We disinfect patient rooms for a group of hospitals, using our own technicians, and we pay for every repair.
We need a self-driving robot that disinfects rooms with UV-C light, dry mist and plasma air cleaning.

1. 300 robots a year. Price aim: €12,000 each, with tooling paid off within three years.
2. At most 650 mm wide and long, working or travelling. At most 1,550 mm high when travelling, so that staff see over it, and 2,100 mm when working.
3. At most 80 kg, filled.
4. Runs on 24 V for 2.5 hours with everything on, drawing 400 W. It charges at our docks, whose two contacts are 32 mm apart and 178 mm above the floor.
5. Uses the lamps we stock: 25 W UV-C tubes, T8 with G13 caps, 436 mm between cap faces. At least 200 W of them, changed without tools.
6. Light reaches every side of a stopping place, from 600 to 1,400 mm high. Lamps are covered in corridors and ready within 30 seconds of a stop.
7. Carries one litre of 35% hydrogen peroxide, used up within one charge and released at least 1,650 mm above the floor. If the whole litre leaks while the robot stands level, it stays inside.
8. Drives at 0.7 m/s or more over 1:12 ramps and 10 mm sills, holds on a ramp without power, and never drives down a stair.
9. Lamps and mist stop when somebody enters. Anyone can stop the robot at once.
10. With a flat battery, one nurse can push it away. The handle takes a 300 N lean.
11. Air filters change without tools. One technician reaches the battery and computer from outside.
12. The outside is wiped with disinfectant daily.

## Design

## What the ward asks of the machine

Nine 25 W tubes give 225 W. They divide evenly into three ballasts of three channels. Everything on for 2.5 hours takes 400 × 2.5 = 1,000 Wh, so I take a 24 V, 50 Ah battery with 1,200 Wh.

I plan for 70 kg. The load cases are:

- **Ramp:** 70 × 9.81 × 0.083 = 57 N along a 1:12 slope.
- **Lean:** 300 N down at the back of the handle.
- **Lift:** about 12 kg of column and filled head, or 118 N.

Mist must leave above 1,650 mm, yet the robot may travel no higher than 1,550 mm. Something has to rise.

## Hiding nine lamps inside a round body

| Choice | Taken | Rejected, and why |
|---|---|---|
| Height | Column that rises 510 mm | A fixed tower within 1,550 mm cannot release mist at 1,650 mm |
| Lower lamps | Two flaps that revolve half a turn about their own middles | A 162 mm door hinged at its edge reaches about 375 mm from the robot's axis; a revolving flap stays within 273 |
| Lift drive | Screw | Without power, a belt leaves 118 N to a brake alone |
| Drive wheels | Sprung, between four casters | Fixed wheels would hang about 7 mm clear at a ramp's foot |
| Large covers | Thermoformed | Only 900 robots repay a tool: each €90,000 adds €100 to a robot |

Three tubes stand round the column, 120° apart, and each flap carries three on its back. For travel the column sinks into the cabinet and the flaps turn their skins outward.

The column's windows let each tube shine about 79° to either side, so the three overlap all round. The flaps face 60° left and right of the front. Straight behind, the low level stays dark until the robot turns on the spot.

## Keeping two wheels pressed to the floor

Each drive module slides on two 12 mm rods, with 15 mm of droop and 8 mm of bump. Two springs of 1.73 N/mm, compressed by 31 mm, press with 107 N. The motor and wheel add 27 N, so on a flat floor the pair presses with about 2 × (107 + 27) = 268 N. Friction in the guide bushes, 38.5 mm inside the wheel's middle, takes some of that: it is to be worked out before the springs are settled.

- **Grip:** climbing steadily, with 14 N of rolling drag, needs (57 + 14) / 268 = 0.26 of friction. Full acceleration on the ramp would need 155 / 268 = 0.58, too much for a wet floor, so the robot starts gently there.
- **Torque:** ramp, 14 N of rolling drag and 1.2 m/s² of acceleration need (57 + 14 + 84) / 2 × 0.085 = 6.6 N m per wheel. The 100 W motor with 25:1 gearing is rated at 7.
- **Speed:** 540°/s on a 170 mm wheel is 0.80 m/s.
- **Brakes:** 0.15 × 25 / 0.085 = 44 N per wheel. The pair holds 88 N against the ramp's 57.
- **Bearings:** the wheel's middle overhangs the outer of two 6805 bearings by 32.5 mm, and their centres are 12 mm apart. If half the robot rests on one wheel, the outer bearing carries 343 × 44.5 / 12 = 1.3 kN. Its static rating is about 2.6 kN.

The apron ends 14 mm above the floor. At a ramp's foot it needs 106 × 0.083 = 8.8 mm.

## Raising the column, turning the flaps

A Tr16x4 screw lifts at 25 mm/s. Rated force takes 250 × 0.025 = 6.3 W at the nut. Even at 25% efficiency that is 25 W of the motor's 40. Two size 15 rails, 130 mm apart, guide the column. Its weight hangs 105 mm ahead of the screw, which loads each of the four blocks with 118 × 105 / 80 / 2 = 77 N. The screw's foot runs in two angular-contact bearings.

A worm gearmotor turns each flap and holds it unpowered. Even a 4 kg flap on its bush's flange needs about 40 × 0.25 × 0.010 = 0.1 N m of the rated 2. At the flap's edge, 82 mm out, the rated torque pushes with 24 N and the peak torque with 49.

## Mist above, spills below

The tank, pump and nine piezo discs all ride in the head, so no hose crosses the lift. Every port of the tank lies above the liquid. The pump circulates 20 ml a minute, or 1,200 ml an hour, three times the 400 that the discs should use. PTFE seats and PP fittings resist peroxide. A basin under the tank holds about 1.07 litres to the brim.

## Materials and processes at 300 a year

| Pieces | Material | Process, and what it asks of the shape |
|---|---|---|
| Shells, nose, shoulder, head bowl and dome | ASA, 3 mm | Thermoformed and routed; no undercuts |
| Console, filter drawers | ASA | Injection moulded; small tools, drafted walls |
| Drip tray, filler neck and cap | PP | Injection moulded |
| Tank | HDPE | Rotationally moulded, then drilled |
| Chassis plate, skirt and apron brackets | S235 | Laser-cut, tapped, zinc plated; brackets folded |
| Decks, lift and carriage plates | 6061 | Laser-cut, threads in a jig |
| Motor carriers, bearing block | 6061 | Milled |
| Column sleeve, flap skins, service door | 5052 | Laser-cut, rolled, powder coated |
| Reflectors | 1050 | Laser-cut, long edges hemmed for the hands that change tubes |
| Posts, spine | 6063 | Sawn profile |
| Flap pivots | Stainless 303 | Turned |
| Nozzle seats; outlet rings | PTFE; PP | Turned |
| Head and nozzle seals | Foam | Die-cut |

I buy the motors, wheels, casters, rails, screw, bearings, battery, computer, sensors, ballasts, fans, filters and pump.

## Leads that must twist

Column and head wiring runs through a drag chain and up the hollow spine. Each flap's lamp lead passes down its hollow upper pivot and turns freely in a PTFE tube 651 mm long. It is clipped with the flap half open, so it twists at most 90 / 0.651 = 138° a metre each way, against a rating of 360.

## Assembly and repair

The drive modules go under the chassis plate first, then the battery, tray, deck, lift and flaps. The top deck closes the frame. Column, covers and head follow, and the tubes go in last.

Tubes twist out by hand through the column's windows and from the open flaps. Filter drawers are held by magnets. The rear shell's screws are all outside. It comes off backward after the handle and its keys, the service door and the filter drawers, and behind it are the battery and computer. A hand wheel behind the service door winds the column without power.

## Stopping, pushing and leaning

The stop button, both bumpers and a mat round the column cut two contactors in series. Five person sensors cut the lamps, and the computer ends the mist. A button under the handle frees the brakes from its own cell.

A lean puts 150 N on each end of the 20 × 1.5 mm handle tube, 211 mm behind it. That is 32 N m over 375 mm³, or 84 MPa in bending. The steel keys under the handle's ends lie 242 mm ahead of the load and sit 3.5 mm deep over a length of 34. Their flanks see about 150 × 242 / (3.5 × 34² / 6) = 54 MPa.

## Check against the brief

1. **Price:** not costed. Thermoformed covers, laser-cut plates and bought drives serve it. Parts, assembly and tooling over 900 robots are to be costed before release.
2. **Size:** met; 542 mm wide, 573 long, 1,395 high travelling and 1,905 working.
3. **Mass:** 70 kg estimated; to be weighed.
4. **Running time and dock:** met with a new battery, using 1,000 of 1,200 Wh. Ageing eats the reserve. The contacts match in spacing and height, but lie 14 mm in from the bumper's face: do your docks reach that far?
5. **Lamps:** met; 225 W, changed by hand.
6. **Light:** glass spans 542–942 and 1,190–1,590 mm. The band between is lit only at a slant, and the low rear needs a turn, so coverage is to be tested. Lamps are covered in travel. Ready to light in 20.4 + 6 = 26.4 s: met.
7. **Mist:** outlets above 1,860 mm: met. Leak basin: met when level, but a full one would spill on a ramp. So once its leak sensor is wet, the computer stops the robot on level floor and keeps it there until the basin is emptied. Mist rate and droplet size: to be tested.
8. **Driving:** unpowered holding met. Speed met on the level at 0.7 m/s, capped from 0.8; missed down a ramp. Ramps and sills are to be tested: I estimate backward tipping at 10.8° stowed and 8.6° raised, and sideways the robot leans onto a wheel's stop from 5°. From rest, mounting a 10 mm sill takes 0.93 of the load on a 75 mm caster, about 194 N for the front pair, or 194 / 268 = 0.72 of friction: missed on a wet floor. Larger casters or a run-up must be worked out. On the level, braking takes 0.8² / 2.4 = 0.267 m, and the drop sensors see 340 mm beyond the casters. That leaves 73 mm, or 0.09 s, to react, too little before a stair. So the computer caps it at 0.7 m/s, from which it brakes in 0.7² / 2.4 = 0.204 m, which leaves 136 mm, or 0.19 s: to be tested. Down a ramp the brakes alone need about 0.72 m from 0.8 m/s and 0.55 m from 0.7 m/s, so the computer caps it there at 0.45 m/s, slower than you ask: they slow it by (88 − 57) / 70 = 0.44 m/s², and from 0.45 m/s need 0.45² / (2 × 0.44) = 0.23 m. That leaves 110 mm, or 0.24 s, to react. At 80 kg they would give only (88 − 65) / 80 = 0.29 m/s² and need 0.35 m, too far, so this cap is to be set by the weighed mass and tested. Stronger brakes, for 1.2 m/s² there too, would ask for (84 + 57) / 268 = 0.53 of friction, too much for a wet floor. Is 0.45 m/s down ramps enough for you?
9. **People:** stop circuit provided; detection all round to be tested.
10. **Pushing and leaning:** brake release provided. Pushing effort and the whole handle joint are to be tested. The lean and the wheel springs also tip the robot about its rear casters, with 300 × 0.126 + 268 × 0.154 = 79 N m. To keep its front down, the centre of mass must lie 79 / 687 = 0.115 m ahead of them: not shown yet, and to be worked out.
11. **Service:** filters met, and the battery slides out backward. Two plasma modules clean the air; their flow and ozone are to be measured. The computer can be reached, but the lift motor hangs close behind it, so swapping it is to be tested.
12. **Wiping:** smooth ASA and powder coat; resistance to your disinfectant, and to UV-C from the robot's own lamps, to be tested. If the ASA cracks, it needs a coat or another material.

The screw holds the column only while its friction stays above about 0.09. That too is to be tested, with a worn and greased nut. Grease alone may take it lower, so I count a safe hold without power as missed: the lift motor needs a power-off brake, weak enough for the hand wheel to overcome. Only 17 mm is free between that motor and the battery, so the brake's size and place have to be worked out.

The model that follows has no lift brake yet. No robot should reach your wards until that brake, the leak rule and both speed caps all work.

design.py (build123d, millimetres) builds the pieces and their assembly, and ends with product, the parts list, where each made piece names the folder of its shop programs. Part 1 of 4:

FILE: design.py
"""UV-C, dry-mist and plasma disinfection robot, with its column raised and both lamp flaps open.

The front is -y and the robot's left +x. A bearing is an angle round the body, counted from the front toward the left.
Frame and cover pieces have their origin on the robot's axis at the floor, flap pieces on the flap's axis, head pieces under the bowl.
"""

import functools
import math

from build123d import *


UP, DOWN, FRONT, BACK, LEFT, RIGHT = (0, 0, 1), (0, 0, -1), (0, -1, 0), (0, 1, 0), (1, 0, 0), (-1, 0, 0)
CUT = Mode.SUBTRACT
PITCH = {3: 0.5, 4: 0.7, 5: 0.8, 6: 1, 8: 1.25}
CLEAR = {3: 3.4, 4: 4.5, 5: 5.5, 6: 6.6, 8: 9}


def at(x, y, z, way=UP):
    """A place whose z points along way: for a screw, toward its head."""
    return Plane((x, y, z), z_dir=way).location


def around(*bearings):
    return [Rot(0, 0, bearing) for bearing in bearings]


def on(frames, places):
    return [frame * place for frame in frames for place in places]


def grid(xs, ys, zs, way=UP):
    return [at(x, y, z, way) for x in xs for y in ys for z in zs]


def pair(half, middle=0):
    return middle + half, middle - half


# Skin
WALL, GLUE_LINE = 3, 0.1
WALL_ROOT_R, RIB_ROOT_R = WALL / 2, WALL / 4  # inside corners of the mouldings
EDGE_BREAK = 0.3  # brushed onto the cut edges of large sheets where a hand meets them
BASE_R, CABINET_R = 271, 220
SKIRT_Z, SEAM_Z, SHOULDER_Z, DISH_Z = 47, 1166, 1182, 1153
BAND_Z, BAND_T, BAND_RECESS = (105, 148), 2, 2.2
BUMPER_Z, BUMPER_R, BUMPER_ARC = (73, 96), 283, 116
APRON_Z, APRON_R, APRON_T = (14, 60), 247, 2
SLOT_Z, SLOT_REACHES = (259, 289), {60: (-132, 80), 0: (-138, 138), -60: (-80, 132)}  # as seen from three bearings
SHELL_LINE = [(247, 34), (BASE_R, 52, 14), (BASE_R, BAND_Z[0] - 7, 12), (BASE_R - BAND_RECESS, BAND_Z[0] - 2, 12), (BASE_R - BAND_RECESS, BAND_Z[1] + 2, 12),
              (BASE_R, BAND_Z[1] + 7, 12), (BASE_R, 240, 30), (CABINET_R, 335, 150), (CABINET_R, SEAM_Z - 0.5)]
SHOULDER_LINE = [(CABINET_R, SEAM_Z), (CABINET_R, 1177, 10), (165, SHOULDER_Z + 1, 30), (118, DISH_Z, 8), (0, DISH_Z)]
OPENING_W, OPENING_Z, OPENING_CORNER = 168, (412, 1074), 4
FLAP_BEARINGS, AIR_BEARINGS, DOOR_BEARING = (60, -60), (120, -120), 180
DRAWER_OPENING_W, DRAWER_OPENING_Z = 136, (416, 488)
VENT_Z, VENT_D, VENT_PITCH, VENT_COUNT = 560, 5, 10, (11, 10)  # air outlets
NOSE_ROOT_Y, NOSE_HALF, NOSE_LOW, NOSE_KNEE = -187, 114, 520, 610
NOSE_SIDE_DRAFT, NOSE_LOW_DRAFT, NOSE_EDGE = 15, 3, 12
NOSE_ROWS = [(500, -230), (680, -232), (860, -238), (1040, -251), (1220, -268)]  # height, and the middle of the face there
CONSOLE_LEAN, CONSOLE_T, CONSOLE_BACK_Y = 30, 9, -173.5
CONSOLE = Plane((0, -185, 1178), x_dir=LEFT, z_dir=(0, -math.cos(math.radians(CONSOLE_LEAN)), math.sin(math.radians(CONSOLE_LEAN))))
STOP_WELL_D, STOP_WELL_DEPTH, BUTTON_HOLE = 56, 12, 22.3  # IEC 60947-5-1 panel hole
STOP_WELL = Pos(0, -72, -STOP_WELL_DEPTH)
STOP_BUTTON = CONSOLE.location * STOP_WELL
POWER_BUTTON_Z, CAMERA_Z, CAMERA_SLOT, PERSON_SENSOR = 990, 740, (82, 16), (99, 800)
HANDLE_Z, HANDLE_R, HANDLE_Y, HANDLE_D, HANDLE_WALL, HANDLE_BEARING = 1113, 255, 25, 20, 1.5, 100
REAR_SENSOR_Z, REAR_SENSOR_BEARINGS, RELEASE_BUTTON_Z, RELEASE_BUTTON_BEARING = 1090, (110, 180, 250), 1098, 165
SEAM_STRIP_W, SEAM_STRIP_T, SEAM_STRIP_Z, SEAM_STRIP_IN, SEAM_HOOK_ZS = 24, 2, (160, 1160), WALL + 0.35, (385, 640, 850, 1060)

# Tubes: T8 with G13 caps (IEC 60061)
TUBE_L, TUBE_D, TUBE_CAP_L, PIN_SPACING, PIN_D, PIN_L = 436.2, 25.7, 18, 12.7, 2.4, 7.1
HOLDER_H, HOLDER_SCREW_Z, HOLDER_LEAD_Z = 30, 20, 6
HOLDER_GAP = 438  # the longest tube is 437.4
TUBE_ENDS, HOLDER_ENDS = ([Pos(0, 0, span / 2), Rot(0, 180, 0) * Pos(0, 0, span / 2)] for span in (TUBE_L, HOLDER_GAP))

# Frame levels, underside and top
CHASSIS, TRAY, DECK, TOP = (124, 130), (290, 294), (399, 405), (1124, 1130)
CHASSIS_R, TRAY_R, DECK_R = 240, 232, 214
PILLAR_X, PILLAR_Y, PILLAR_D = 118, 105, 20
POST_W, POST_SPOTS = 20, [(62, -170), (-62, -170), (190, 10), (-190, 10)]
PANEL_Y, PANEL_T, PANEL_Z = -180, 3, (680, 1030)
SKIRT_BEARINGS, APRON_BEARINGS, SONAR_BEARINGS, BRACKET_W, BRACKET_T = (-55, -28, 28, 55), (-55, 0, 55), (-20, 20), 20, 4
BOSS_BEARINGS, BOSS_T, REAR_BRACKET_BEARINGS = (-82, -38, 38, 82), 12, (135, 180, 225)

# Drives and casters
WHEEL_D, WHEEL_W, TRACK = 170, 36, 420
AXLE_Z, BUMP, DROOP = WHEEL_D / 2, 8, 15  # the foot of a 1:12 ramp takes 7 of the droop, a 10 mm sill 6
CARRIER_X, CARRIER_T, CARRIER_LOW, CARRIER_EAR = 159, 25, 42, 82
ROD_X, ROD_Y, ROD_D = CARRIER_X + CARRIER_T / 2, 52, 12
STRAP_Z, STRAP_T = CARRIER_LOW - DROOP, 4
SPRING_D, SPRING_WIRE, SPRING_COILS, SPRING_L, SPRING_FREE = 20, 1.8, 10, CHASSIS[0] - CARRIER_EAR - 1, 72
GEARBOX_PCD, GEARBOX_PILOT, GEARBOX_SHAFT, KEY_W, WHEEL_PCD = 70, 50, 14, 5, 48  # 60 mm planetary flange, DIN 6885 key
HUB_STEPS = [(25.01, 4, 22), (28, 22, 27), (60, 27, 35), (29.95, 35, 41)]  # diameter, from, to along the axle
BEARING_SEAT = 36.99  # two 6805 bearings: M7 in the carrier, k6 on the hub
CASTER_H, CASTER_D, CASTER_TRAIL, CASTER_HOLES = 104, 75, 15, 44
REAR_CASTER, FRONT_CASTER = (86, 169), (108, -156)  # they swivel just inside the apron; the rear pair stands further back, as the lift's weight does
BATTERY = (180, 260, 150)
LIDAR_Y, LIDAR_Z = -222, 218
DROP_R, DROP_BEARING, DROP_TOE, DROP_DIP, DROP_WINDOW_D = 233, 40, 20, 24, 14

# Lift
STROKE, SCREW_Y, SCREW_LEAD, OVERTRAVEL = 510, 105, 4, 3
LIFT_PLATE_Y, RAIL_X, RAIL_Z, RAIL_PITCH = (160, 168), 65, (415, 1115), 60  # size 15 profile rail
CARRIAGE_Y, CARRIAGE_LOW, BLOCK_ZS, BLOCK_HOLES = (122, 132), 946, (981, 1061), 26
FOOT, GUSSET_X, GUSSET_T = (1096, 1108), 40, 8
BEARING_BLOCK_Z, BALLAST_ZS = (495, 515), (620, 790, 960)
JOURNAL_D, LIFT_BEARING_D, SUPPORT_RING_T = 10, 26, 1.2  # two 7000 bearings, on a journal inside the 11.5 core of Tr16x4
FLAG_X, FLAG_Z, FLAG_T, END_SENSOR_X, END_SENSOR_GAP = (-35, -9), (1042, 1092), 2, -28, 1
HAND_WHEEL_D, HAND_WHEEL_Z = 50, (446, 474)
CHAIN_D, CHAIN_Y, CHAIN_FIXED_Z = 22, -122, 800

# Column
COLUMN_R, SLEEVE_T, NECK_Z, TOP_PLATE_T = 90, 2, 1670, 8
WINDOW_Z, WINDOW_ARC = (1158, 1622), 54
COLUMN_TUBE_R, COLUMN_TUBE_Z, REFLECTOR_T = 72, 1390, 0.8
HEM_L = 4  # behind the reflectors' long edges, which a hand meets as it changes a tube
SPINE_FLAT, SPINE_WALL, SPINE_PORT_R = COLUMN_TUBE_R - HOLDER_H - REFLECTOR_T, 2.5, 33
TROUGH_HALF, TROUGH_BACK, WING_W, WING_ANGLE, TROUGH_CAP_T = 250, 19, 40, 60, 1
LAND_R, LAND_ARC, LAND_RELIEF, LAND_LEAD_IN = COLUMN_R - SLEEVE_T - 0.3, 24, 5, 1.5  # the sleeve sits on three lands at each end

# Flaps
PIVOT_R, PIVOT_D, FLAP_HALF, FLAP_Z, SKIN_T = 190, 14, 81, (415, 1069), 2
FLAP_END_T, RIB_T = 8, 10
FLAP_TUBE_XS, FLAP_TUBE_Y, FLAP_TUBE_Z = (-45, 0, 45), -18, sum(FLAP_Z) / 2
MIRROR_Y = FLAP_TUBE_Y + HOLDER_H
RIB_ZS = (FLAP_Z[0] + FLAP_END_T + RIB_T / 2, *pair(-HOLDER_GAP / 2 - HOLDER_SCREW_Z, FLAP_TUBE_Z), FLAP_Z[1] - FLAP_END_T - RIB_T / 2)
LOWER_PIVOT_STEPS = [(PIVOT_D - 0.06, DECK[0] + 0.5, DECK[1] + 1), (34, DECK[1] + 1, FLAP_Z[0])]
UPPER_PIVOT_STEPS = [(34, FLAP_Z[1], FLAP_Z[1] + 9), (18, FLAP_Z[1] + 9, TOP[0] - 1), (PIVOT_D - 0.06, TOP[0] - 1, TOP[1] + 12)]
CAM_Z, CAM_T, LINER_R = TOP[1] + 1.2, 8, 87.5

# A flap's lamp lead twists over its whole length between a clip on the top deck and a clip under the lower holders' rib, and turns freely in a guide tube on the way
LEAD_D, GUIDE_D, GUIDE_BORE = 6, 9, 7
UPPER_PIVOT_BORE, GUIDE_SEAT_D, GUIDE_SEAT_DEPTH = 8, 9.5, 70
GUIDE_TOP = FLAP_Z[1] + GUIDE_SEAT_DEPTH - 0.5
GUIDE_Y, GUIDE_BEND_R, GUIDE_SLANT, GUIDE_NOTCH_W = 23, 70, 30, 10
CLIP_D, CLIP_W, CLIP_FOOT_T, CLIP_REACH = 9.2, 9, 0.8, 11  # DIN 3016 P-clip
DECK_CLIP_R, DECK_CLIP_ANGLE, DECK_CLIP_H = 40, 68, 35
FLAP_CLIP_Z, CLIP_BOSS_H, SPLICE_Z = 487, 9, 472

# Head; heights from the bowl's underside
HEAD_R, LIGHT_BAND_H, LIGHT_BAND_T, DOME_R, DOME_APEX, DOME_HOLE_R = 200, (126, 150), 5, 360, 216, 66
BOWL_LINE, BOWL_HOLE_R = [(0, 0), (COLUMN_R, 0, 6), (HEAD_R - 1, 93, 55), (HEAD_R, LIGHT_BAND_H[0])], 48
CAP_R, CAP_H, CAP_WALL = 72.5, (209.5, 235), 2
NOZZLE_COUNT, NOZZLE_TILT, NOZZLE_D, NOZZLE_THREAD = 9, 23, 66, 36
DRIP_TRAY_H, HEAD_PLATE_H, NECK_H, HEAD_POST_R = (28, 30), (85, 89), 199, 60
DRIP_TRAY_R, DRIP_RIM_R, DRIP_RIM_H = 104, 136, (58, 60)  # it holds the whole tankful
FOAM_T, FOAM_SQUEEZE, NECK_SEAL_T, DOME_SEAL_H = 5, 1.6, 6, 1
TANK_R, TANK_SHOULDER, TANK_TOP, TANK_PORT_D, TANK_PORT_R = 53, 178, NECK_H - FOAM_T + FOAM_SQUEEZE, 10, 36.5  # holds 1 litre
TANK_LINE = [(0, DRIP_TRAY_H[1]), (TANK_R, DRIP_TRAY_H[1], 8), (TANK_R, TANK_SHOULDER, 8), (22, TANK_SHOULDER, 6), (22, TANK_TOP, 6), (0, TANK_TOP)]

# Boards
BOARD_T, CONTROL_BOARD, MIST_BOARD, BOARD_HOLE_IN, HOOD_H = 1.6, (134, 110), (130, 80), 5, 30
SENSOR_INPUTS = ("right open", "right shut", "lift up", "lift down", "left shut", "left open")
LAMP_OUTPUTS = ("column lamps", "left lamps", "right lamps")
CONTROL_PLUGS = {"right flap": (-36, -46), "lift": (0, -46), "left flap": (36, -46), "supply": (-57, -24), "bus": (-58, 8), "head bus": (-58, 24),
                 **{name: (58, 15 * k - 27) for k, name in enumerate(("right air", "left air", *LAMP_OUTPUTS))}, **{name: (12 * k - 30, 47) for k, name in enumerate(SENSOR_INPUTS)}}
MIST_PLUGS = {"supply": (-57, -14), "pump": (-34, -33), "leak": (-4, -33), "level": (10, -33), "light": (28, -33), "fan": (46, -33), **{f"disc {k + 1}": (48 - 12 * k, 33) for k in range(NOZZLE_COUNT)}}

# Where the repeated groups stand
HALVES = around(0, 180)  # left and right drive, front and rear skirt
AXLE = Plane((CARRIER_X, 0, AXLE_Z), x_dir=BACK, z_dir=LEFT).location
AXLES = on(HALVES, [AXLE])
CASTERS = [at(side * x, y, 0) for side in (1, -1) for x, y in (REAR_CASTER, FRONT_CASTER)]
BAYS = on(around(*FLAP_BEARINGS), [Pos(0, -PIVOT_R, 0)])
CAMS = [bay * Rot(0, 0, turn) * Pos(0, 0, CAM_Z) for bay, turn in zip(BAYS, (0, 180))]
AIR_CLEANERS = around(*AIR_BEARINGS)
TROUGHS = around(0, 120, 240)
COLUMN_TUBES = on(TROUGHS, [Pos(0, -COLUMN_TUBE_R, COLUMN_TUBE_Z)])
FLAP_TUBES = grid(FLAP_TUBE_XS, [FLAP_TUBE_Y], [FLAP_TUBE_Z])
TUBES = COLUMN_TUBES + on(BAYS, FLAP_TUBES)
HANDLE_ENDS = [Rot(0, 0, HANDLE_BEARING) * Pos(0, 0, HANDLE_Z), Rot(0, 0, -HANDLE_BEARING) * Pos(0, 0, HANDLE_Z) * Rot(0, 180, 0)]
HANDLE_BLOCKS = [Rot(0, 0, side * HANDLE_BEARING) * Pos(0, 0, HANDLE_Z) for side in (1, -1)]
LIFT_AXIS = Pos(0, SCREW_Y, 0)
HEAD = Pos(0, 0, NECK_Z)
NOZZLES = [Pos(0, 0, DOME_APEX - DOME_R) * Rot(0, 0, (k + 0.5) * 360 / NOZZLE_COUNT) * Rot(NOZZLE_TILT, 0, 0) * Pos(0, 0, DOME_R) for k in range(NOZZLE_COUNT)]
HEAD_POSTS = on(TROUGHS, [Pos(0, -HEAD_POST_R, 0)])
TANK_PORTS = on(around(-45, -80, 90), [Pos(0, -TANK_PORT_R, TANK_SHOULDER)])  # suction, return and level probe, all above the liquid
LEAK_SENSOR = Rot(0, 0, -115) * Pos(0, -88, 0)
SONARS = on(around(*SONAR_BEARINGS), [at(0, -BASE_R, sum(BAND_Z) / 2, FRONT)])
BUMPER_LEAD = Rot(0, 0, 14) * at(0, -BASE_R, sum(BUMPER_Z) / 2, FRONT)
DROP_BRACKETS = on(HALVES, [Rot(0, 0, side * DROP_BEARING) * Pos(0, -DROP_R, 0) * Rot(0, 0, -side * DROP_TOE) for side in (1, -1)])
DROP_EYE = Pos(0, 0, CHASSIS[1]) * Rot(90 + DROP_DIP, 0, 0) * Pos(0, 18, 0)
DROP_SENSORS = on(DROP_BRACKETS, [DROP_EYE])
DROP_WINDOWS = [Rot(0, 0, math.degrees(math.atan2(x, -y))) * at(0, -BASE_R, z, FRONT) for x, y, z in (beam.position for beam in on(DROP_SENSORS[:2], [Pos(0, 0, 33)]))]
REAR_SENSORS = on(around(*REAR_SENSOR_BEARINGS), [at(0, -CABINET_R, REAR_SENSOR_Z, FRONT)])
RELEASE_BUTTON = Rot(0, 0, RELEASE_BUTTON_BEARING) * at(0, -CABINET_R, RELEASE_BUTTON_Z, FRONT)
REAR_BRACKETS = on(around(*REAR_BRACKET_BEARINGS), [Pos(0, BASE_R - BAND_T - CABINET_R, TOP[1] - CHASSIS[1])])  # skirt brackets, on the top deck
LIMIT_SWITCHES = grid([END_SENSOR_X], [CARRIAGE_Y[1] + FLAG_T + END_SENSOR_GAP], (FLAG_Z[0] - STROKE, FLAG_Z[1]), FRONT)
LIMIT_SWITCH_NUTS = [at(END_SENSOR_X, LIFT_PLATE_Y[1], switch.position.Z, BACK) for switch in LIMIT_SWITCHES]
LOWER_BUFFERS, UPPER_BUFFERS = grid(pair(50), [127], [DECK[1]]), grid(pair(44), [110], [FOOT[1]])
STOP_PINS = grid(pair(24), [-6.5], [TOP[0]])
FLAP_SENSORS = on(HALVES, [Pos(32, 0, TOP[1])])
CLIP_EYE = Pos(CLIP_REACH, 0, CLIP_FOOT_T - CLIP_D / 2)
DECK_CLIP_POSTS = [bay * Rot(0, 0, -side * DECK_CLIP_ANGLE) * Pos(-side * CLIP_REACH, DECK_CLIP_R, TOP[1]) * Rot(0, 0, turn) for bay, side, turn in zip(BAYS, (1, -1), (0, 180))]
CLIP_BOSS = Pos(0, -PIVOT_R, FLAP_CLIP_Z) * Rot(0, 0, math.degrees(math.asin(CLIP_REACH / (PIVOT_R + GUIDE_Y)))) * Pos(0, CABINET_R - SKIN_T - GLUE_LINE, 0) * Rot(90, 0, 0)
FLAP_CLIPS, DECK_CLIPS = on(BAYS, [CLIP_BOSS * Pos(0, 0, CLIP_BOSS_H)]), on(DECK_CLIP_POSTS, [Pos(0, 0, DECK_CLIP_H)])
DOOR_POSTS = grid([0], [LIFT_PLATE_Y[1]], (426, 1055), BACK)
DOOR_LEDGES = [Rot(0, 0, DOOR_BEARING) * Pos(0, 0, z) * Rot(0, turn, 0) for z in (500, 1000) for turn in (0, 180)]
SEAM_HOOKS = [Pos(0, 0, z) * Rot(0, turn, 0) for z in SEAM_HOOK_ZS for turn in (0, 180)]
TROUGH_ENDS = [Pos(0, 0, COLUMN_TUBE_Z) * Rot(0, turn, 0) for turn in (0, 180)]
WINGS = [Pos(side * TROUGH_BACK, -SPINE_FLAT - REFLECTOR_T, 0) * Rot(0, 0, -side * WING_ANGLE) * Pos(side * WING_W / 2, 0, 0) for side in (1, -1)]
MAT_LEAD = Pos(0, -104, TOP[1])
SHOULDER_POSTS = on(around(45, 135, 225, 315), [Pos(0, -104, TOP[1])])
CAMERA_POSTS = grid([0], [PANEL_Y - PANEL_T - 20], pair(22.5, CAMERA_Z), BACK)
CONTROL_PLACE = Plane((0, PANEL_Y - PANEL_T - 8, 895), x_dir=LEFT, z_dir=FRONT).location
MIST_PLACE = Pos(0, 108, HEAD_PLATE_H[1] + 8)
CONTROL_HOLES, MIST_HOLES = (grid(pair(w / 2 - BOARD_HOLE_IN), pair(h / 2 - BOARD_HOLE_IN), [0]) for w, h in (CONTROL_BOARD, MIST_BOARD))

# Cased electrical units with a screw ear at each end: length, width, height, places
UNITS = {
    "Wheel driver": (110, 32, 75, on(HALVES, [Pos(134, 0, CHASSIS[1]) * Rot(0, 0, 90)])),
    "Fuse block": (80, 36, 35, [Pos(-55, -168, CHASSIS[1])]),
    "Contactor": (46, 36, 45, [Pos(62, -168, CHASSIS[1]), *on(around(45, 225), [Pos(0, -190, CHASSIS[1])])]),
    "Brake release": (46, 36, 60, [Rot(0, 0, 135) * Pos(0, -190, CHASSIS[1])]),
    "Speaker": (60, 56, 32, [Pos(-30, 172, TRAY[1])]),
    "Computer": (160, 110, 48, [Pos(0, 10, TRAY[1])]),
    "Router": (90, 56, 26, [Pos(-165, 0, TRAY[1]) * Rot(0, 0, 90)]),
    "Converter": (90, 56, 30, [Pos(165, 0, TRAY[1]) * Rot(0, 0, 90)]),
    "Safety relay": (100, 36, 26, [Pos(0, -90, TRAY[1])]),
    "Gas sensor": (70, 44, 30, [Pos(80, 160, TRAY[1])]),
    "Ballast": (140, 104, 24, [Plane((0, LIFT_PLATE_Y[1], z), x_dir=UP, z_dir=BACK).location for z in BALLAST_ZS]),
    "Pump": (56, 36, 32, [HEAD * Pos(-92, -22, HEAD_PLATE_H[1]) * Rot(0, 0, 90)]),
}
EAR_T, SOCKET_H = 3, 6
MIST_FAN, MIST_FAN_T = Pos(100, -20, HEAD_PLATE_H[1]), 25


def ears(*names):
    return [place for name in names for place in on(UNITS[name][3], grid(pair(UNITS[name][0] / 2 + 6), [0], [EAR_T]))]


# Screw seats, each in the frame of the pieces that it joins
CASTER_SCREWS = grid(pair(CASTER_HOLES / 2), pair(CASTER_HOLES / 2), [CASTER_H - 5], DOWN)
GEARBOX_SCREWS = on(around(45, 135, 225, 315), [Pos(GEARBOX_PCD / 2, 0, CARRIER_T - 5)])
WHEEL_SCREWS = on(around(45, 135, 225, 315), [Pos(WHEEL_PCD / 2, 0, HUB_STEPS[2][2] + 8)])
ROD_TOP_SCREWS, ROD_FOOT_SCREWS = grid([ROD_X], pair(ROD_Y), [CHASSIS[1]]), grid([ROD_X], pair(ROD_Y), [STRAP_Z - STRAP_T], DOWN)
STRAP_SCREWS = grid([ROD_X], pair(96), [CHASSIS[0] - STRAP_T], DOWN)
WHEEL_GUARD_SCREWS = grid([198], pair(102), [CHASSIS[1] + 2])
BATTERY_GUARD_SCREWS, BATTERY_STOP_SCREWS = grid(pair(104), pair(60), [CHASSIS[1] + 2]), grid(pair(20), [142], [CHASSIS[1] + 2])
LIDAR_BRACKETS, LIDAR_BRACKET_SCREW = on([Pos(0, LIDAR_Y, 0)], HALVES), at(45, 0, CHASSIS[1] + 2)
LIDAR_BRACKET_SCREWS = on(LIDAR_BRACKETS, [LIDAR_BRACKET_SCREW])
LIDAR_SCREWS = grid(pair(20), pair(20, LIDAR_Y), [LIDAR_Z - 2], DOWN)
DROP_SENSOR_SCREWS, DROP_BRACKET_SCREWS = grid(pair(6), [0], [-2], DOWN), grid(pair(6), [12], [CHASSIS[1] + 2])
CHARGE_SCREWS = grid(pair(38), [225], [CHASSIS[1] + EAR_T])
SKIRT_BRACKET_SCREW, BAND_SCREW = at(0, -226, CHASSIS[1] + BRACKET_T), at(0, -BASE_R, 114, FRONT)
APRON_BRACKET_SCREW, APRON_SCREW = at(0, -212, CHASSIS[0] - BRACKET_T, DOWN), at(0, -APRON_R, 33, FRONT)
PILLARS = grid(pair(PILLAR_X), pair(PILLAR_Y), [0])
SLOT_BACK_Y, SLOT_BACK_HALF, SLOT_SWEEP = -183, 45, 32
SLOT_WALLS = [(Pos(0, SLOT_BACK_Y, 0), 42), *((Pos(side * SLOT_BACK_HALF, SLOT_BACK_Y, 0) * Rot(0, 0, side * SLOT_SWEEP) * Pos(side * 106, 0, 0), 103) for side in (1, -1))]
SLOT_SCREWS = [wall * at(x, 11, TRAY[0] - 1.5, DOWN) for wall, half in SLOT_WALLS for x in pair(half - 12)]
FLAP_MOTOR_SCREWS = grid(pair(15), (-16, 30), [DECK[1]])
LIFT_MOTOR_SCREWS = on([LIFT_AXIS], on(around(45, 135, 225, 315), [Pos(17.5, 0, DECK[1])]))
POST_FOOT_SCREWS, POST_TOP_SCREWS = [at(x, y, DECK[0], DOWN) for x, y in POST_SPOTS], [at(x, y, TOP[1]) for x, y in POST_SPOTS]
PLATE_FOOT_SCREWS, PLATE_TOP_SCREWS = (grid((-80, -30, 30, 80), [sum(LIFT_PLATE_Y) / 2], [z], way) for z, way in ((DECK[0], DOWN), (TOP[1], UP)))
RAIL_HOLES = grid([0], [LIFT_PLATE_Y[0] - 9.7], range(RAIL_Z[0] + 20, RAIL_Z[1], RAIL_PITCH), FRONT)
RAILS, BLOCKS = grid(pair(RAIL_X), [0], [0]), grid(pair(RAIL_X), [0], BLOCK_ZS)
BLOCK_SCREWS = grid(pair(BLOCK_HOLES / 2), [CARRIAGE_Y[0]], pair(BLOCK_HOLES / 2), FRONT)
GUSSETS = grid(pair(GUSSET_X), [0], [0])
GUSSET_BACK_SCREWS, GUSSET_TOP_SCREWS = grid([0], [CARRIAGE_Y[1]], (1010, 1060), BACK), grid([0], (40, 92), [FOOT[1]])
CARRIAGE_SCREWS = grid(pair(20), [sum(CARRIAGE_Y) / 2], [FOOT[1]])
FLAG_SCREWS = grid([FLAG_X[1] - 7], [CARRIAGE_Y[1] + FLAG_T], (FLAG_Z[0] + 10, FLAG_Z[0] + 30), BACK)
NUT_SCREWS = grid(pair(19), [SCREW_Y], [FOOT[0] - 10], DOWN)
BEARING_BLOCK_SCREWS = grid(pair(18), [LIFT_PLATE_Y[1]], [sum(BEARING_BLOCK_Z) / 2], BACK)
BEARING_COVER_SCREWS = grid(pair(20), pair(13, SCREW_Y), [BEARING_BLOCK_Z[1] + 3])
CHAIN_FOOT_SCREWS = grid(pair(45), [0], [FOOT[0] - 2], DOWN)
CHAIN_PANEL_SCREWS = grid(pair(16), [PANEL_Y + 2], [CHAIN_FIXED_Z], BACK)
SPINE_PORTS = on(around(60, 180, 300), [Pos(0, -SPINE_PORT_R, 0)])
SPINE_FOOT_SCREWS, SPINE_TOP_SCREWS = on(SPINE_PORTS, [at(0, 0, FOOT[0], DOWN)]), on(SPINE_PORTS, [at(0, 0, NECK_Z)])
SLEEVE_SCREWS = on(TROUGHS, [at(0, -COLUMN_R, sum(FOOT) / 2, FRONT)])
HOLDER_SCREWS = on(HOLDER_ENDS, [at(0, HOLDER_H - 3, HOLDER_SCREW_Z, FRONT)])
HOLDER_LEADS = on(HOLDER_ENDS, [at(0, HOLDER_H, HOLDER_LEAD_Z, FRONT)])
TROUGH_SCREWS = on(WINGS, [at(0, 0, 225, FRONT)])
REFLECTOR_SCREW_X = 55
REFLECTOR_SCREWS = grid(pair(REFLECTOR_SCREW_X), [MIRROR_Y], RIB_ZS[::3], FRONT)
END_PLATE_SCREWS = grid(pair(10), [20], [FLAP_END_T])
PIVOT_SCREWS = grid(pair(13), [0], [0], DOWN)
FLAP_ENDS = [Pos(0, 0, FLAP_Z[0] + FLAP_END_T) * Rot(0, 180, 0), Pos(0, 0, FLAP_Z[1] - FLAP_END_T)]
PIVOT_SET_SCREW, CAM_SET_SCREW = at(0, -13, FLAP_Z[0] - 4.5, FRONT), at(-(PIVOT_D - 0.06) / 2 - 6, 0, CAM_T / 2, RIGHT)
COUPLING_SET_SCREWS = grid([0], [-11.5], (418, 436), FRONT)
HAND_WHEEL_SET_SCREW = at(0, -11.5, HAND_WHEEL_Z[0] + 5, FRONT)
FLAP_SENSOR_SCREWS = on(FLAP_SENSORS, [Pos(12, 0, 10)])
LINER_FOOT_SCREWS, LINER_TOP_SCREWS = grid(pair(22), [LINER_R + 10], [DECK[1] + 1]), grid(pair(22), [76], [TOP[1]])
DUCT_HALF, DUCT_BACK_Y, DUCT_FRONT_Y, FAN_Y, SHELF_Z = 54, -112, -209.5, -177, 469.6
DUCT_SCREWS = grid(pair(DUCT_HALF + 9), [-185], [DECK[1] + 1])
FAN_PLATE_SCREWS = [at(side * DUCT_HALF, FAN_Y - 12, z, (side, 0, 0)) for side in (1, -1) for z in pair(35, VENT_Z)]
FAN_SCREWS = grid(pair(41.25), [FAN_Y - 25], pair(41.25, VENT_Z), FRONT)  # 92 mm fan
MIST_FAN_SCREWS = on(HALVES, [Pos(25, 25, MIST_FAN_T)])  # 60 mm fan
PANEL_SCREWS = grid(pair(POST_SPOTS[0][0]), [PANEL_Y - PANEL_T], (PANEL_Z[0] + 15, PANEL_Z[1] - 15), FRONT)
BOSS_SCREW = at(0, -204, TOP[1] + BOSS_T)
REAR_SHELL_SCREWS = on(REAR_BRACKETS, [BAND_SCREW * Pos(0, 0, 0.05 - BAND_T)])  # the formed wall is a little over size here
HANDLE_SCREWS, HANDLE_FACE_Y, HANDLE_FOOT_Y = grid(pair(9), [-240], [0], FRONT), -215.5, -220.5
HANDLE_KEY_W, HANDLE_KEY_L, HANDLE_KEY_Y = 12, 34, (HANDLE_FACE_Y + HANDLE_FOOT_Y) / 2  # the handle clamps on two keys, clear of the shell
HANDLE_GROOVE_W = HANDLE_KEY_W + 0.05  # for bright square bar as it is sold
HANDLE_BLOCK_SCREWS = grid(pair(18), [-207], [TOP[1] - HANDLE_Z])


def outline(points, plane=Plane.XY):
    """A closed sketch through (u, v) or, where the corner is rounded, (u, v, radius)."""
    with BuildSketch(plane) as shape:
        with BuildLine():
            Polyline([point[:2] for point in points], close=True)
        make_face()
        for u, v, *radius in points:
            if radius:
                fillet(shape.vertices().sort_by_distance((u, v, 0))[0], radius[0])
    return shape.sketch


def oblong(u0, u1, v0, v1, radius, plane=Plane.XY):
    with BuildSketch(plane) as shape:
        with Locations(((u0 + u1) / 2, (v0 + v1) / 2)):
            RectangleRounded(abs(u1 - u0), abs(v1 - v0), radius)
    return shape.sketch


def level(z):
    return Plane.XY.offset(z)


def front_plane(y):
    return Plane.XZ.offset(-y)


def side_plane(x):
    return Plane.YZ.offset(x)


def headings(line):
    ways = [(Vector(b[:2]) - Vector(a[:2])).normalized() for a, b in zip(line, line[1:])]
    return zip(line, [ways[0], *ways], [*ways, ways[-1]])


def inset(line, wall):
    """The line that runs one wall to the left of the given one."""
    points = []
    for (u, v, *radius), before, after in headings(line):
        shift = Vector(-before.Y - after.Y, before.X + after.X) * wall / (1 + before.dot(after))
        points.append((u + shift.X, v + shift.Y, *(r - math.copysign(wall, before.cross(after).Z) for r in radius)))
    return points


def walled(line, wall, plane=Plane.XZ):
    return outline(line + inset(line, wall)[::-1], plane)


def folded(line, thickness, plane=Plane.XY):
    """The section of a sheet that lies left of the line, bent with an inside radius of one thickness."""
    bends = [(*point, thickness * (2 if before.cross(after).Z > 0 else 1)) for point, before, after in headings(line)]
    return walled([line[0], *bends[1:-1], line[-1]], thickness, plane)


def hemmed(line, thickness, plane=Plane.XY):
    """A folded section with both edges turned back behind it in an open hem, within the line's length."""
    height, ends = 4 * thickness, []
    for tip, root, side in ((line[0], line[1], -1), (line[-1], line[-2], 1)):
        along = (Vector(tip) - Vector(root)).normalized()
        ends.append(Plane(Vector(tip) - along * height / 2, x_dir=along, z_dir=(0, 0, side)))
    first, last = (tuple(end.origin)[:2] for end in ends)
    with BuildSketch() as hem:
        with Locations((0, height / 2)):
            Circle(height / 2)
            Circle(height / 2 - thickness, mode=CUT)
        split(bisect_by=Plane.YZ)
        with Locations((0, height)):
            Rectangle(HEM_L, thickness, align=Align.MAX)
    with BuildSketch(plane) as section:
        add(folded([first, *line[1:-1], last], thickness))
        add([end * hem.sketch for end in ends])
    return section.sketch


def sector(r0, r1, first, last, z, centre=(0, 0)):
    """Part of a ring, from one bearing to another."""
    def spot(r, bearing):
        return centre[0] + r * math.sin(math.radians(bearing)), centre[1] - r * math.cos(math.radians(bearing))

    with BuildSketch(level(z)) as shape:
        with BuildLine():
            for r in (r0, r1):
                ThreePointArc(spot(r, first), spot(r, (first + last) / 2), spot(r, last))
            for bearing in (first, last):
                Line(spot(r0, bearing), spot(r1, bearing))
        make_face()
    return shape.sketch


def hexagon(flats, z):
    with BuildSketch(level(z)) as shape:
        RegularPolygon(flats / 2, 6, major_radius=False)
    return shape.sketch


def block(x0, x1, y0, y1, z0, z1, mode=Mode.ADD):
    with Locations(((x0 + x1) / 2, (y0 + y1) / 2, (z0 + z1) / 2)):
        Box(abs(x1 - x0), abs(y1 - y0), abs(z1 - z0), mode=mode)


def barrel(d, z0, z1, places=(Pos(),), mode=Mode.ADD):
    with Locations(on(places, [Pos(0, 0, (z0 + z1) / 2)])):
        Cylinder(d / 2, abs(z1 - z0), mode=mode)


def holes(d, places, depth=40):
    barrel(d, 0.5, -depth, places, CUT)


def blind_threads(d, places, depth):
    """Threads that end depth under their screws' seats, with the tap drill three pitches deeper."""
    core, floor = (d - PITCH[d]) / 2, depth + 3 * PITCH[d]
    section = [(0, 0), (d / 2, 0), (d / 2, -depth), (core, -depth), (core, -floor), (0, -floor - 0.6 * core)]
    for place in places:
        revolve(place * outline(section, Plane.XZ), place.z_axis, mode=CUT)


def break_edges(rolled):
    """Breaks the cut edges round both faces of a rolled sheet, all but those under screw heads."""
    wires = [wire for face in rolled.faces().sort_by(SortBy.AREA)[-2:] for wire in face.wires() if wire.length > 50]
    chamfer([edge for wire in wires for edge in wire.edges()], EDGE_BREAK)


def turned(section, mode=Mode.ADD):
    revolve(outline(section, Plane.XZ), Axis.Z, mode=mode)


def stepped(steps, bore, lead_in=0.5):
    """The section of a turned piece from its steps (diameter, from, to), with a lead-in on every outer corner and on the bore."""
    section = [(bore / 2, steps[0][1] + lead_in), (bore / 2 + lead_in, steps[0][1])]
    sizes = [0, *(d for d, _, _ in steps), 0]
    for (d, z0, z1), before, after in zip(steps, sizes, sizes[2:]):
        section += [(d / 2 - lead_in, z0), (d / 2, z0 + lead_in)] if d > before else [(d / 2, z0)]
        section += [(d / 2, z1 - lead_in), (d / 2 - lead_in, z1)] if d > after else [(d / 2, z1)]
    return [*section, (bore / 2 + lead_in, steps[-1][2]), (bore / 2, steps[-1][2] - lead_in)]


# Covers


def opening(bearing, width, heights):
    return Rot(0, 0, bearing) * oblong(*pair(width / 2), *heights, OPENING_CORNER, front_plane(-190))


def lidar_slot(bearing):
    return Rot(0, 0, bearing) * oblong(*SLOT_REACHES[bearing], *SLOT_Z, 5.5, front_plane(-190))


def nose_outline(y, wall=0.0):
    """The nose seen from the front, at the depth y and so far inside its skin."""
    side, low = math.radians(NOSE_SIDE_DRAFT), math.radians(NOSE_LOW_DRAFT)
    half = NOSE_HALF + (y - NOSE_ROOT_Y) * math.tan(side) - wall / math.cos(side)
    drop = NOSE_KNEE - NOSE_LOW + (y - NOSE_ROOT_Y) * math.tan(low) - wall
    with BuildSketch(front_plane(y)) as shape:
        with BuildLine():
            Polyline((-half, NOSE_KNEE), (-half, 1200), (half, 1200), (half, NOSE_KNEE))
            EllipticalCenterArc((0, NOSE_KNEE), half, drop, 180, arc_size=180)
        make_face()
    return shape.sketch


def nose_crown(z, y):
    with BuildSketch(level(z)) as shape:
        with BuildLine():
            ThreePointArc((-140, y + 17), (0, y), (140, y + 17))
            Polyline((140, y + 17), (140, -140), (-140, -140), (-140, y + 17))
        make_face()
    return shape.sketch


@functools.cache
def nose_body(wall=0.0):
    with BuildPart() as nose:
        loft([nose_outline(NOSE_ROOT_Y + 25, wall), nose_outline(-275, wall)])
        loft([nose_crown(z, y + wall) for z, y in NOSE_ROWS], mode=Mode.INTERSECT)
        fillet([edge for edge in nose.edges() if edge.bounding_box().max.Y < -200 and edge.bounding_box().min.Z < 1100], NOSE_EDGE - wall)
    return nose.part


@functools.cache
def on_nose(x, z):
    point, normal = min(nose_body().find_intersection_points(Axis((x, -400, z), BACK)), key=lambda hit: hit[0].Y)
    return Plane(point, x_dir=Vector(UP).cross(normal), z_dir=normal).location


@functools.cache
def shell_half(bearing):
    """Half of skirt and cabinet in one skin, with the holes that both halves have."""
    half = Rot(0, 0, bearing)
    with BuildPart() as shell:
        revolve(Rot(0, 0, bearing + 180) * walled(SHELL_LINE, WALL), Axis.Z, 180)
        block(-300, 300, -300, 300, 0, SKIRT_Z, CUT)
        block(-300, 300, -0.25, 0.25, 0, SEAM_Z, CUT)  # a seam down each side
        holes(5.5, on([half], on(around(*SKIRT_BEARINGS), [BAND_SCREW])))
        holes(16.2, on([half], SONARS))
        holes(DROP_WINDOW_D, on([half], DROP_WINDOWS))
        holes(8, [half * BUMPER_LEAD])
    return shell.part


def make_front_shell():
    with BuildPart() as shell:
        add(shell_half(0))
        for bearing in SLOT_REACHES:
            extrude(lidar_slot(bearing), 90, mode=CUT)
        for bearing in FLAP_BEARINGS:
            extrude(opening(bearing, OPENING_W, OPENING_Z), 40, mode=CUT)
        extrude(nose_outline(NOSE_ROOT_Y + GLUE_LINE, -0.5), 60, mode=CUT)
    return shell.part


def vent_holes():
    columns, rows = VENT_COUNT
    return grid([(k - (columns - 1) / 2) * VENT_PITCH for k in range(columns)], [-CABINET_R], [VENT_Z + (k - (rows - 1) / 2) * VENT_PITCH for k in range(rows)], FRONT)


def charge_window():
    return oblong(-33, 33, 163, 193, OPENING_CORNER, front_plane(BASE_R + 10))


def key_window(bearing):
    """Where a handle key passes the shell, as seen from the bearing of an air cleaner."""
    return Rot(0, 0, bearing) * oblong(*pair(18.5, math.copysign(74.5, -bearing)), *pair(7.5, HANDLE_Z), 3.2, front_plane(-190))


def make_rear_shell():
    with BuildPart() as shell:
        add(shell_half(180))
        extrude(opening(DOOR_BEARING, OPENING_W, OPENING_Z), 40, mode=CUT)
        for bearing in AIR_BEARINGS:
            extrude(opening(bearing, DRAWER_OPENING_W, DRAWER_OPENING_Z), 40, mode=CUT)
            extrude(key_window(bearing), 40, mode=CUT)
        extrude(charge_window(), 30, mode=CUT)
        holes(5.5, REAR_SHELL_SCREWS)
        holes(10, REAR_SENSORS)
        holes(BUTTON_HOLE, [RELEASE_BUTTON])
        holes(VENT_D, on(AIR_CLEANERS, vent_holes()))
    return shell.part


def camera_slot():
    with BuildSketch(front_plane(-220)) as slot:
        with Locations((0, CAMERA_Z)):
            SlotOverall(*CAMERA_SLOT, rotation=90)
    return slot.sketch


def person_sensors():
    return [on_nose(x, PERSON_SENSOR[1]) for x in pair(PERSON_SENSOR[0])]


def make_nose():
    with BuildPart() as nose:
        add(nose_body())
        split(bisect_by=CONSOLE.offset(-CONSOLE_T), keep=Keep.BOTTOM)
        split(bisect_by=front_plane(NOSE_ROOT_Y), keep=Keep.TOP)
        add(nose_body(WALL), mode=CUT)
        extrude(camera_slot(), 30, mode=CUT)
        holes(BUTTON_HOLE, [on_nose(0, POWER_BUTTON_Z)], 8)
        holes(10, person_sensors(), 8)
    return nose.part


def make_camera_window():
    with BuildPart() as window:
        with BuildSketch():
            SlotOverall(CAMERA_SLOT[0] - 0.5, CAMERA_SLOT[1] - 0.2, rotation=90)
        extrude(amount=-WALL)
    return window.part


def console_body(wall=0.0):
    knee, foot = (tuple(CONSOLE.from_local_coords((0, v)))[1:] for v in (0, -200))
    side = inset([(-140, knee[1]), (*knee, 12), foot], wall)
    with BuildPart() as body:
        add(nose_body(wall))
        extrude(outline([*side, (-140, side[-1][1])], Plane.YZ), 150, both=True, mode=Mode.INTERSECT)
        crown = [face for face in body.faces() if face.normal_at().Z > 0.4]
        fillet([edge for edge in body.edges() if sum(edge in face.edges() for face in crown) == 1 and edge.center().Y < NOSE_ROOT_Y + 20], 6 - wall)
    return CONSOLE.location.inverse() * body.part


def console_relief():
    """Where the console's corners give way to the top of the front shell."""
    return CONSOLE.location.inverse() * outline([(NOSE_ROOT_Y - 0.3, 1100), (-100, 1100), (-100, SEAM_Z), (NOSE_ROOT_Y - 0.3, SEAM_Z)], Plane.YZ)


def make_console():
    well, under = STOP_WELL_D / 2, STOP_WELL_DEPTH - WALL
    with BuildPart() as console:
        add(console_body())
        split(bisect_by=level(-CONSOLE_T), keep=Keep.TOP)
        add(console_body(WALL), mode=CUT)
        extrude(console_relief(), 150, both=True, mode=CUT)
        block(-150, 150, 4.3, 20, -20, 0, CUT)  # land along the back edge
        for v in pair(18):  # ribs
            extrude(STOP_WELL * oblong(-85, 85, *pair(0.9, v), 0.5, level(under)), WALL - CONSOLE_T, taper=1.5)
            fillet(console.edges(Select.LAST).group_by(Axis.Z)[-1], RIB_ROOT_R)
        cup = [(0, -WALL), (well + WALL - 0.7, -WALL, 3), (well + WALL - 0.1, under, WALL_ROOT_R), (well + 2 * WALL, under), (well + 2 * WALL, under + 1), (0, under + 1)]
        revolve(STOP_WELL * outline(cup, Plane.XZ), STOP_WELL.z_axis)
        revolve(STOP_WELL * outline([(0, 0), (well - 0.5, 0, 1), (well + 0.5, 2 * STOP_WELL_DEPTH), (0, 2 * STOP_WELL_DEPTH)], Plane.XZ), STOP_WELL.z_axis, mode=CUT)
        holes(BUTTON_HOLE, [STOP_WELL])
    return console.part


def console_notch():
    half = [(NOSE_HALF + 1 + (y - NOSE_ROOT_Y) * math.tan(math.radians(NOSE_SIDE_DRAFT)), y, 3.2) for y in (-260, CONSOLE_BACK_Y)]
    return outline(half + [(-u, v, r) for u, v, r in half[::-1]], level(SEAM_Z - 1))


def make_shoulder_cover():
    with BuildPart() as shoulder:
        revolve(walled(SHOULDER_LINE, WALL), Axis.Z)
        barrel(2 * COLUMN_R + 8, TOP[1], SHOULDER_Z, mode=CUT)
        extrude(console_notch(), 30, mode=CUT)
        barrel(5, 0, 40, [*SHOULDER_POSTS, MAT_LEAD], CUT)
    return shoulder.part


def shoulder_ring(bore):
    with BuildPart() as ring:
        barrel(226, 0, 1.5)
        barrel(bore, 0, 1.5, mode=CUT)
        barrel(CLEAR[4], -TOP[1], 0, [*SHOULDER_POSTS, MAT_LEAD], CUT)
    return ring.part


def make_wiper():
    return shoulder_ring(2 * COLUMN_R + 1)


def make_wiper_ring():
    return shoulder_ring(2 * COLUMN_R + 10)


def make_shell_boss():
    with BuildPart() as boss:
        extrude(sector(195, CABINET_R - WALL, -3.5, 3.5, TOP[1]), BOSS_T)
        holes(5, [BOSS_SCREW])
    return boss.part


def make_seam_strip():
    """Bonded inside the front shell's edge; the rear shell laps over it."""
    line = [(BASE_R, SEAM_STRIP_Z[0]), *SHELL_LINE[-3:-1], (CABINET_R, SEAM_STRIP_Z[1])]
    with BuildPart() as strip:
        extrude(walled(inset(line, SEAM_STRIP_IN), SEAM_STRIP_T), SEAM_STRIP_W / 2, both=True)
    return strip.part


def make_seam_hook():
    """Bonded inside the rear shell. As that slides on, the tongue passes behind the seam strip and the finger enters the post's slot."""
    (x, y), behind, root = POST_SPOTS[2], CABINET_R - SEAM_STRIP_IN - SEAM_STRIP_T - 0.25, SEAM_STRIP_W / 2 + 2
    back = y + POST_W / 2 + 2
    tongue = [(CABINET_R, root), (behind, root), (behind, 3), (behind - 2.5, -3), (behind - 6, -3), (behind - 8, back, 3)]
    finger = [(x + 2.7, back), (x + 2.7, back - 5), (x + 1, back - 7), (x - 1, back - 7), (x - 2.7, back - 5), (x - 2.7, back + 10, 3)]
    with BuildPart() as hook:
        extrude(outline([*tongue, *finger, (CABINET_R, back + 22)]), BOSS_T / 2, both=True)
        barrel(2 * (CABINET_R - WALL), -BOSS_T, BOSS_T, mode=Mode.INTERSECT)
    return hook.part


def make_sensor_band():
    """Black, but clear to infrared: it closes the shell's windows for the drop sensors."""
    with BuildPart() as band:
        extrude(sector(BASE_R - BAND_T, BASE_R, -89.8, 89.8, BAND_Z[0]), BAND_Z[1] - BAND_Z[0])
        holes(5.5, on(around(*SKIRT_BEARINGS), [BAND_SCREW]))
        holes(16.6, SONARS)
    return band.part


def make_apron():
    with BuildPart() as apron:
        extrude(sector(APRON_R - APRON_T, APRON_R, -89.8, 89.8, APRON_Z[0]), APRON_Z[1] - APRON_Z[0])
        holes(5.5, on(around(*APRON_BEARINGS), [APRON_SCREW]))
    return apron.part


def door_panel():
    """The curved panel that closes an opening at the front."""
    arc = math.degrees(math.asin(FLAP_HALF / CABINET_R))
    return sector(CABINET_R - SKIN_T, CABINET_R, -arc, arc, FLAP_Z[0])


def make_service_door(brushed=True):
    with BuildPart() as door:
        extrude(Rot(0, 0, DOOR_BEARING) * door_panel(), FLAP_Z[1] - FLAP_Z[0])
        barrel(5, 0, 60, DOOR_POSTS, CUT)
        if brushed:
            break_edges(door)
    return door.part


def make_door_ledge():
    """Bonded inside the shell; the door's edge lies on it."""
    with BuildPart() as ledge:
        extrude(sector(CABINET_R - 9, CABINET_R - WALL, 18, 29, 0), BOSS_T / 2, both=True)
        extrude(sector(CABINET_R - 9, CABINET_R - SKIN_T - GLUE_LINE, 18, 21.5, 0), BOSS_T / 2, both=True)
    return ledge.part

def make_handle_bar():
    with BuildPart() as bar:
        with BuildSketch(Plane.XZ.rotated((0, 0, HANDLE_BEARING - 90))):
            with Locations((HANDLE_R, 0)):
                Circle(HANDLE_D / 2)
                Circle(HANDLE_D / 2 - HANDLE_WALL, mode=CUT)
        revolve(axis=Axis.Z, revolution_arc=360 - 2 * HANDLE_BEARING)
    return bar.part


def key_groove():
    block(-30, 30, *pair(HANDLE_KEY_W / 2, HANDLE_KEY_Y), *pair(HANDLE_GROOVE_W / 2), CUT)


def make_handle_end():
    joint = HANDLE_Y * math.sin(math.radians(HANDLE_BEARING))
    with BuildPart() as end:
        extrude(outline([(-21, HANDLE_FOOT_Y), (-24, -272, 9), (joint, -272), (joint, -246, 2), (21, -238, 8), (21, HANDLE_FOOT_Y)]), HANDLE_D / 2, both=True)
        key_groove()
        holes(CLEAR[6], HANDLE_SCREWS)
        barrel(11, 0, 40, HANDLE_SCREWS, CUT)
    return end.part


def make_handle_key():
    """Lies in the grooves of end and block, and takes the moment of a lean on the handle."""
    with BuildPart() as key:
        block(*pair(HANDLE_KEY_L / 2), *pair(HANDLE_KEY_W / 2, HANDLE_KEY_Y), *pair(HANDLE_KEY_W / 2))
        holes(CLEAR[6], HANDLE_SCREWS)
    return key.part


def make_handle_block():
    with BuildPart() as holder:
        extrude(oblong(-24, 24, HANDLE_FACE_Y, -201, 2, level(TOP[0] - HANDLE_Z)), -20)
        key_groove()
        holes(6, HANDLE_SCREWS, 50)
        holes(5, HANDLE_BLOCK_SCREWS)
    return holder.part


# Base

MOTOR_CABLE_HOLES = on(HALVES, [Pos(146, 84, CHASSIS[1])])


def make_chassis_plate():
    with BuildPart() as plate:
        barrel(2 * CHASSIS_R, *CHASSIS)
        for half in HALVES:
            extrude(half * oblong(CARRIER_X + CARRIER_T + 1, 260, -84, 84, 5, level(CHASSIS[0])), 10, mode=CUT)
            extrude(half * oblong(-62, 62, 15, 112, 15, level(CHASSIS[0])), 10, mode=CUT)
        holes(6, on(CASTERS, CASTER_SCREWS) + on(HALVES, STRAP_SCREWS))
        holes(CLEAR[6], on(HALVES, ROD_TOP_SCREWS))
        barrel(CLEAR[8], *CHASSIS, PILLARS, CUT)
        holes(4, on(HALVES, WHEEL_GUARD_SCREWS + BATTERY_STOP_SCREWS + on(around(*SKIRT_BEARINGS), [SKIRT_BRACKET_SCREW]) + on(around(*APRON_BEARINGS), [APRON_BRACKET_SCREW])))
        holes(4, BATTERY_GUARD_SCREWS + LIDAR_BRACKET_SCREWS + on(DROP_BRACKETS, DROP_BRACKET_SCREWS) + CHARGE_SCREWS + ears("Wheel driver", "Fuse block", "Contactor", "Brake release"))
        holes(20, MOTOR_CABLE_HOLES)
    return plate.part


def make_caster_riser():
    with BuildPart() as riser:
        extrude(oblong(-30, 30, -30, 30, 6, level(CASTER_H)), CHASSIS[0] - CASTER_H)
        barrel(28, CASTER_H, CHASSIS[0], mode=CUT)
        holes(CLEAR[6], CASTER_SCREWS)
    return riser.part


def carrier_outline():
    low, ear, top = CARRIER_LOW - AXLE_Z, CARRIER_EAR - AXLE_Z, CHASSIS[0] - BUMP - AXLE_Z
    half = [(65, low, 3), (65, ear, 3), (34, ear, 7), (34, top, 3)]
    return outline(half + [(-u, v, r) for u, v, r in half[::-1]])


def make_motor_carrier():
    with BuildPart() as carrier:
        extrude(carrier_outline(), CARRIER_T)
        pilot, seat = GEARBOX_PILOT / 2, BEARING_SEAT / 2
        revolve(outline([(0, 0), (pilot + 0.5, 0), (pilot, 0.5), (pilot, 3), (seat + 0.5, 3), (seat, 3.5), (seat, 22), (16.5, 22), (16.5, CARRIER_T), (0, CARRIER_T)], Plane.XZ), Axis.Z, mode=CUT)
        holes(CLEAR[5], GEARBOX_SCREWS)
        barrel(10, 0, 10, GEARBOX_SCREWS, CUT)
        holes(14, grid(pair(ROD_Y), [CARRIER_EAR - AXLE_Z], [CARRIER_T / 2], BACK), 50)
    return carrier.part


SPACER_Z, OUTER_SPACER, INNER_SPACER = (10, 15), (36.8, 32), (28.5, 25.2)  # between the bearings' rings: outside and bore


def ring_spacer(outside, bore):
    with BuildPart() as spacer:
        turned(stepped([(outside, *SPACER_Z)], bore, 0.3))
    return spacer.part


def make_bearing_spacer():
    return ring_spacer(*OUTER_SPACER)


def make_hub_spacer():
    return ring_spacer(*INNER_SPACER)


def make_wheel_hub():
    with BuildPart() as hub:
        turned(stepped(HUB_STEPS, GEARBOX_SHAFT))
        block(0, GEARBOX_SHAFT / 2 + 2.3, *pair(KEY_W / 2), 0, 50, CUT)
        holes(6, WHEEL_SCREWS, 17)
    return hub.part


ROD_L, ROD_THREAD = CHASSIS[0] - STRAP_Z, 14


def make_guide_rod():
    with BuildPart() as rod:
        barrel(ROD_D - 0.06, 0, ROD_L)
        chamfer(rod.edges().filter_by(GeomType.CIRCLE), 0.5)
        blind_threads(6, [at(0, 0, 0, DOWN), at(0, 0, ROD_L)], ROD_THREAD)
    return rod.part


def make_suspension_strap():
    with BuildPart() as strap:
        extrude(folded([(106, CHASSIS[0]), (70, CHASSIS[0]), (70, STRAP_Z), (-70, STRAP_Z), (-70, CHASSIS[0]), (-106, CHASSIS[0])], STRAP_T, side_plane(ROD_X)), 12, both=True)
        holes(7, STRAP_SCREWS + ROD_FOOT_SCREWS, 5)
    return strap.part


def make_suspension_spring():
    with BuildPart() as spring:
        barrel(SPRING_D, 0, SPRING_L)
        barrel(SPRING_D - 2 * SPRING_WIRE, 0, SPRING_L, mode=CUT)
    return spring.part


def hat(foot, half, top, plane):
    """A 2 mm hat section that stands on the chassis plate; half and top are inside sizes."""
    return folded([(-foot, CHASSIS[1]), (-half, CHASSIS[1]), (-half, top), (half, top), (half, CHASSIS[1]), (foot, CHASSIS[1])], 2, plane)


def make_wheel_guard():
    top = WHEEL_D + BUMP + 6
    with BuildPart() as guard:
        extrude(hat(110, 88, top, side_plane(TRACK / 2)), 21, both=True)
        extrude(folded([(184, CHASSIS[1] + 1), (184, top), (200, top)], 2, Plane.XZ), 84, both=True)
        holes(5, WHEEL_GUARD_SCREWS, 3)
    return guard.part


def make_battery_guard():
    width, _, height = BATTERY
    with BuildPart() as guard:
        extrude(hat(112, width / 2 + 0.5, CHASSIS[1] + height + 2, Plane.XZ), 80, both=True)
        extrude(oblong(-50, 50, 160, 250, 12, Plane.YZ), 100, both=True, mode=CUT)
        holes(5, BATTERY_GUARD_SCREWS, 3)
    return guard.part


def make_battery_stop():
    """With the rear one and the dock contacts unscrewed, the battery slides out backward."""
    end = BATTERY[1] / 2 + 0.5
    with BuildPart() as stop:
        extrude(folded([(end, CHASSIS[1] + 20), (end, CHASSIS[1]), (end + 18, CHASSIS[1])], 2, Plane.YZ), 30, both=True)
        holes(5, BATTERY_STOP_SCREWS, 3)
    return stop.part


def make_battery_pad():
    """Squeezed by a third."""
    with BuildPart() as pad:
        extrude(oblong(-70, 70, -75, 75, 8, level(CHASSIS[1] + BATTERY[2] - 1)), 3)
    return pad.part


def make_lidar_bracket():
    with BuildPart() as bracket:
        extrude(folded([(12, LIDAR_Z - 2), (32, LIDAR_Z - 2), (32, CHASSIS[1]), (53, CHASSIS[1])], 2, Plane.XZ), 26, both=True)
        holes(5, [LIDAR_BRACKET_SCREW], 3)
        holes(CLEAR[3], on([LIDAR_BRACKETS[0].inverse()], LIDAR_SCREWS), 3)
    return bracket.part


def make_drop_bracket():
    tip = tuple(spot(DROP_EYE, y=7))[1:]
    with BuildPart() as bracket:
        extrude(folded([tip, (0, CHASSIS[1]), (19, CHASSIS[1])], 2, Plane.YZ), 12, both=True)
        holes(CLEAR[4], DROP_BRACKET_SCREWS, 3)
        holes(CLEAR[3], on([DROP_EYE], DROP_SENSOR_SCREWS), 3)
    return bracket.part


def make_skirt_bracket():
    face = -(BASE_R - BAND_RECESS - WALL - 0.2) + BRACKET_T
    with BuildPart() as bracket:
        extrude(folded([(face, BAND_Z[0] + 1), (face, CHASSIS[1]), (-217, CHASSIS[1])], BRACKET_T, Plane.YZ), BRACKET_W / 2, both=True)
        holes(5, [SKIRT_BRACKET_SCREW], 5)
        holes(4, [BAND_SCREW], 12)
    return bracket.part


def make_apron_bracket():
    face = -(APRON_R - APRON_T - 0.2) + BRACKET_T
    with BuildPart() as bracket:
        extrude(folded([(face, APRON_Z[0] + 8), (face, CHASSIS[0] - BRACKET_T), (-204, CHASSIS[0] - BRACKET_T)], BRACKET_T, Plane.YZ), BRACKET_W / 2, both=True)
        holes(5, [APRON_BRACKET_SCREW], 5)
        holes(4, [APRON_SCREW], 12)
    return bracket.part


def pillar(length):
    with BuildPart() as bar:
        barrel(PILLAR_D, 0, length)
        blind_threads(8, [at(0, 0, 0, DOWN), at(0, 0, length)], 17)
    return bar.part


def make_lower_pillar():
    return pillar(TRAY[0] - CHASSIS[1])


def make_upper_pillar():
    return pillar(DECK[0] - TRAY[1])
